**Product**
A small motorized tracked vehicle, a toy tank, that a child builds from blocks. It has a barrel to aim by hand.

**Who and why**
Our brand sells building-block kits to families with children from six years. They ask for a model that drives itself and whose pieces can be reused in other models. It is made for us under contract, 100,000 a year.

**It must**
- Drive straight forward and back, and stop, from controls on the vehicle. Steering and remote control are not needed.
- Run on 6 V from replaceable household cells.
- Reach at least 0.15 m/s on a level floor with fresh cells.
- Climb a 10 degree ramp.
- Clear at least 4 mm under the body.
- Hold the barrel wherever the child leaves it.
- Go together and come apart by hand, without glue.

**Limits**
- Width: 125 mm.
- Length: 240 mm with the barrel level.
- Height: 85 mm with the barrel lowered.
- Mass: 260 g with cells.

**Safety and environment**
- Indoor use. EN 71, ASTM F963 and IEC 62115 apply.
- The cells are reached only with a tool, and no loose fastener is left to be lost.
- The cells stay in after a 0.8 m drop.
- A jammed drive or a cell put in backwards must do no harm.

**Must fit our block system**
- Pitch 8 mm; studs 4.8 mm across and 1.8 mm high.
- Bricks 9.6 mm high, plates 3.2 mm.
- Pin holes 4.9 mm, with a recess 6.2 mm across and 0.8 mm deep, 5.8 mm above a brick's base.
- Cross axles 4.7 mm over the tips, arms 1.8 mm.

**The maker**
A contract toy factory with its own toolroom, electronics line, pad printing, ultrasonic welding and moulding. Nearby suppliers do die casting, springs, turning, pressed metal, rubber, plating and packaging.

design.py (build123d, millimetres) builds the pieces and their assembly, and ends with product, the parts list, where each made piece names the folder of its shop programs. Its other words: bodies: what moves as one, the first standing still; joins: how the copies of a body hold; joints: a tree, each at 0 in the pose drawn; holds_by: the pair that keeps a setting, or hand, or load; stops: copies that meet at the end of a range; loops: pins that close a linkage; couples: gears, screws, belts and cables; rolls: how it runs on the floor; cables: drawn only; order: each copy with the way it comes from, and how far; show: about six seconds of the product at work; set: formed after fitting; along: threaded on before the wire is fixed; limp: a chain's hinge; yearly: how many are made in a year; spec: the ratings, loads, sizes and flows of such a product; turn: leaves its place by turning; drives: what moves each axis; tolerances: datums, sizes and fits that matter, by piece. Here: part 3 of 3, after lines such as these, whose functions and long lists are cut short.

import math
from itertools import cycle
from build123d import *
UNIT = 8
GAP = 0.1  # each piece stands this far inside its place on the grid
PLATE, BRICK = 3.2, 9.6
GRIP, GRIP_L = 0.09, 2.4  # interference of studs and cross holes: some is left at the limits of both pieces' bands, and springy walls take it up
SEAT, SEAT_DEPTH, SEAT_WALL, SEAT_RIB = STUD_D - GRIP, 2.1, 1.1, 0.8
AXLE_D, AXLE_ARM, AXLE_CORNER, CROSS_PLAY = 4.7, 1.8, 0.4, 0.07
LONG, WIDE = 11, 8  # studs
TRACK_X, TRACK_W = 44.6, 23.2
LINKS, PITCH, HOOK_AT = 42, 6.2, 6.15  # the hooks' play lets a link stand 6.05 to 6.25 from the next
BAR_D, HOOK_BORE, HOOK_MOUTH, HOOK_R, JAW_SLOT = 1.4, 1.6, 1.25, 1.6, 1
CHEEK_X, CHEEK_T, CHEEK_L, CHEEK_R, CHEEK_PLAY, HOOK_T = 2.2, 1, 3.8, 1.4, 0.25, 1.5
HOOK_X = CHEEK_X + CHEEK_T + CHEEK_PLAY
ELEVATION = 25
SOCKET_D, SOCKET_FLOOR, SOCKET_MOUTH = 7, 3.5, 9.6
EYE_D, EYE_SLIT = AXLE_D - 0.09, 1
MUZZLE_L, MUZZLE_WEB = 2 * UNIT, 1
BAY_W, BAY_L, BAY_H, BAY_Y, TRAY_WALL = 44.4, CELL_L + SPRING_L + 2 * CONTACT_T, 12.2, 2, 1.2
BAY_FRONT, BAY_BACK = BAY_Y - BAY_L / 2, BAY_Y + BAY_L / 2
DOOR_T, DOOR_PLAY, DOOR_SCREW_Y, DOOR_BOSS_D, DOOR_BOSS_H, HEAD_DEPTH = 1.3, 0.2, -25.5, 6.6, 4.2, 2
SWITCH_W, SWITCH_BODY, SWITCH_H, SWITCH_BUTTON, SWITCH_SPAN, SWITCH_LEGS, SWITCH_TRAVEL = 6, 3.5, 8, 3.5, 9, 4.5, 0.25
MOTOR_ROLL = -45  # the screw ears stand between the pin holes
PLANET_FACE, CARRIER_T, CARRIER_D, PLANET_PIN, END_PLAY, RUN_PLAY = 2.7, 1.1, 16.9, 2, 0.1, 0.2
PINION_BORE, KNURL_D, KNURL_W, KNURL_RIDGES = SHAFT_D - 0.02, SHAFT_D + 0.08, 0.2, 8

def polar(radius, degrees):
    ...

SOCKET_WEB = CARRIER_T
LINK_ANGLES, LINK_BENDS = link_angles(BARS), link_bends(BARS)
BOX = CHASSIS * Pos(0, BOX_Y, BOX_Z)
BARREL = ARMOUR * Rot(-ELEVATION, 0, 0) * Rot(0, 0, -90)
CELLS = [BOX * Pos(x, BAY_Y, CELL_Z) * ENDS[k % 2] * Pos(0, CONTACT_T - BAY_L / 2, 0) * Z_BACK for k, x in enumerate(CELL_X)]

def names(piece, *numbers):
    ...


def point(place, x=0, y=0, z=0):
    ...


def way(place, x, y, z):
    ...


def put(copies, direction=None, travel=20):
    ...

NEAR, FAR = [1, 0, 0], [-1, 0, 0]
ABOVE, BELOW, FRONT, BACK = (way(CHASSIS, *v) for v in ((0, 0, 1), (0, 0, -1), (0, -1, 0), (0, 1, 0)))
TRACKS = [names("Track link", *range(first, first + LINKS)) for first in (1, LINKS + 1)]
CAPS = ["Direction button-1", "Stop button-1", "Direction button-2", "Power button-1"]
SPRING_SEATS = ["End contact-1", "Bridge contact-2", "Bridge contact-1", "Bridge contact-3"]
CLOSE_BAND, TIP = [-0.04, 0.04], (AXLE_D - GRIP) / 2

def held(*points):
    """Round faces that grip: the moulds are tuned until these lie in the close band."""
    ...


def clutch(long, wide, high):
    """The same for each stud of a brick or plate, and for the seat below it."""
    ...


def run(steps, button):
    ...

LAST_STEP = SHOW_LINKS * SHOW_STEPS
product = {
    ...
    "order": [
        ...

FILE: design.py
        {"group": "cover", "steps": [put("Motor cover-1"), put("Lead sleeve-1", NEAR, 40)]},  # the sleeve is crimped on the lead, behind the cover's floor
        {"group": "motor", "steps": [
            put("Motor plate-1"), put(["DC motor-1", "DC motor shaft-1"], FAR), put("Pinion-1", NEAR),
            put("Suppression capacitor-1", FAR), put("@cover", FAR, 40)]},
        put("@gear train"), put("@motor", FAR), put(names("Screw", 1, 2), FAR, 40),
        put("Drive axle-1", NEAR), put(names("Grey short pin", 1, 2), NEAR), put(names("Grey short pin", 3, 4), FAR),
        {"group": "far rail", "steps": [put("Rail-1"), put("Stub axle-1", NEAR, 30)]},
        put("Rail-2", NEAR, 30), put("@far rail", FAR),
        {"group": "front plates", "steps": [put("White plate 2x8-1"), put("Blue plate 2x2-1", ABOVE), put("Blue plate 2x3-1", ABOVE), put("White plate 2x3-1", ABOVE)]},
        {"group": "rear plates", "steps": [put("White plate 1x8-1"), put("Blue plate 1x2-1", ABOVE), put("Blue plate 1x3-1", ABOVE), put("White plate 1x3-1", ABOVE)]},
        put("@front plates", BELOW), put("@rear plates", BELOW),
        {"group": "front wall", "steps": [put("Cross brick-1"), put(names("Blue pin", 1, 2), BACK), put("Cross brick-2", BACK), put("Mount brick-1", ABOVE)]},
        {"group": "rear wall", "steps": [put("Cross brick-3"), put(names("Blue pin", 3, 4), BACK), put("Cross brick-4", BACK), put("Mount brick-2", ABOVE)]},
        put("@front wall", ABOVE), put("@rear wall", ABOVE), put("Red round plate-1", ABOVE),
        put(["Nose axle-1", "Rear axle-1"], NEAR, 110),
        put([*names("Grey bush", 1, 3), "Track roller-1"], FAR, 25), put([*names("Grey bush", 2, 4), "Track roller-2"], NEAR, 25),
        put(["Nose sprocket-1", "Rear sprocket-1"], FAR), put(["Nose sprocket-2", "Rear sprocket-2"], NEAR),
        put("Middle gear-1", FAR), put("Middle gear-2", NEAR),
        # Each track is clipped together as a strip, laid round its wheels and shut by its last hook
        *[put([track[k] for track in TRACKS], [0, *polar(1, LINK_ANGLES[k] + 90)], 8) for k in reversed(range(LINKS))],
        {"group": "barrel", "steps": [put("Barrel connector-1"), put("Barrel axle-1", way(BARREL, 1, 0, 0)), put("Muzzle-1", way(BARREL, 1, 0, 0))]},
        {"group": "armour", "steps": [
            put("Armour axle-1"), put("Armour beam-2", FAR, 35), put("Axle pin-5", NEAR), put("Armour beam-5", NEAR),
            put("@barrel", NEAR, 40), put("Armour beam-3", NEAR, 35), put("Armour beam-1", FAR, 25), put("Armour beam-4", NEAR, 25),
            put("Half bush-1", FAR), put("Half bush-2", NEAR), put("Red bush-1", FAR), put("Red bush-2", NEAR),
            put(names("Axle pin", 1, 2, 3, 4), BACK)]},
        put("@armour", FRONT),
        *[{"group": f"sprung contact {k + 1}", "steps": [put(seat), put(f"Contact spring-{k + 1}", way(CELLS[k], 0, 0, 1))]} for k, seat in enumerate(SPRING_SEATS)],
        {"group": "board", "steps": [
            put("Board-1"), *[put([f"Tactile switch-{n}", f"Tactile switch button-{n}"], ABOVE) for n in range(1, 5)], put("Motor socket-1", ABOVE)]},
        {"group": "tray", "steps": [
            put("Cell tray-1"), *[put(f"@sprung contact {n}", BELOW) for n in range(1, 5)], put("End contact-2", BELOW), put("@board", ABOVE)]},
        {"group": "box", "steps": [
            put("Box shell-1"), put(CAPS, BELOW, 30), put("@tray", BELOW, 30), put(names("Screw", 3, 4, 5), BELOW, 30),
            put(names("Blue pin", 5, 6, 7, 8), FRONT), put(names("Blue pin", 9, 10, 11, 12), BACK),
            put(names("Lug beam", 1, 2), FRONT), put(names("Lug beam", 3, 4), BACK),
            put("Red short pin-1", NEAR), put("Grey short pin-5", FAR), put("Orange wheel-1", FAR),
            put(names("Cell", 1, 2, 3, 4), BELOW),
            put("Cell door-1", way(BOX, 0, -1, -0.15), 75) | {"turn": {"at": point(BOX, 0, BAY_BACK + TRAY_WALL, DOOR_T), "axis": NEAR, "angle": 6}},
            put("Door screw-1", BELOW)]},  # it is turned through the door beforehand, and stays in it
        put(names("Black pin", 1, 2, 3, 4), ABOVE), put("@box", ABOVE),
        put("@plug", ABOVE),
    ],
    "show": [
        {"move": {"power": SWITCH_TRAVEL}, "seconds": 0.2},
        {"move": {"power": 0, "forward": SWITCH_TRAVEL}, "seconds": 0.2},
        *run(range(1, LAST_STEP + 1), "forward"),
        {"move": {"stop": SWITCH_TRAVEL}, "seconds": 0.2},
        {"move": {"stop": 0, "barrel": 35}, "seconds": 0.7},
        {"move": {"barrel": -ELEVATION}, "seconds": 0.7},
        {"move": {"barrel": 0, "reverse": SWITCH_TRAVEL}, "seconds": 0.4},
        *run(reversed(range(LAST_STEP)), "reverse"),
    ],
    "tolerances": {
        **{f"{name} {wide}x{long}": clutch(long, wide, PLATE) for name, longs in (("White plate", (WIDE, 3)), ("Blue plate", (3, 2))) for long in longs for wide in (1, 2)},
        "Rail": clutch(LONG, 1, BRICK),
        "Cross brick": clutch(WIDE, 1, BRICK),
        "Mount brick": held(*[(k * 2 * UNIT, (UNIT * math.sqrt(2) - SEAT) / 2, GAP) for k in (-1, 0, 1)]),
        **{f"{name} axle": held((TRACK_X, AXLE_D / 2, 0)) for name in ("Nose", "Rear", "Drive", "Stub")},
        **{name: held((-UNIT / 2, AXLE_D / 2, 0)) for name in ("Armour axle", "Barrel axle", "Axle pin")},
        **{name: held((TIP, 0, 0)) for name in ("Nose sprocket", "Middle gear", "Rear sprocket")},
        **{name: held((0, TIP, 0)) for name in ("Grey bush", "Red bush", "Half bush")},
        "Armour beam": held((TIP, UNIT, 0), (0, -UNIT, TIP)),
        "Barrel connector": held((EYE_D / 2, 0, 0), (SOCKET_D, TIP, 0)),
        "Muzzle": held((-MUZZLE_L / 4, TIP, 0)),
        "Output carrier": held((*polar(TIP, -MOTOR_ROLL), SOCKET_WEB + GRIP_L)),
        "Pinion": {"features": [{"at": [0, 0, PLANET_FACE / 2], "d": PINION_BORE, "size": CLOSE_BAND}]},
        "Track link": held((0, 0, BAR_D / 2), (HOOK_X + HOOK_T / 2, HOOK_AT + HOOK_BORE / 2, 0)),
    },
    "spec": {"grams": 230, "volts": 6},
}
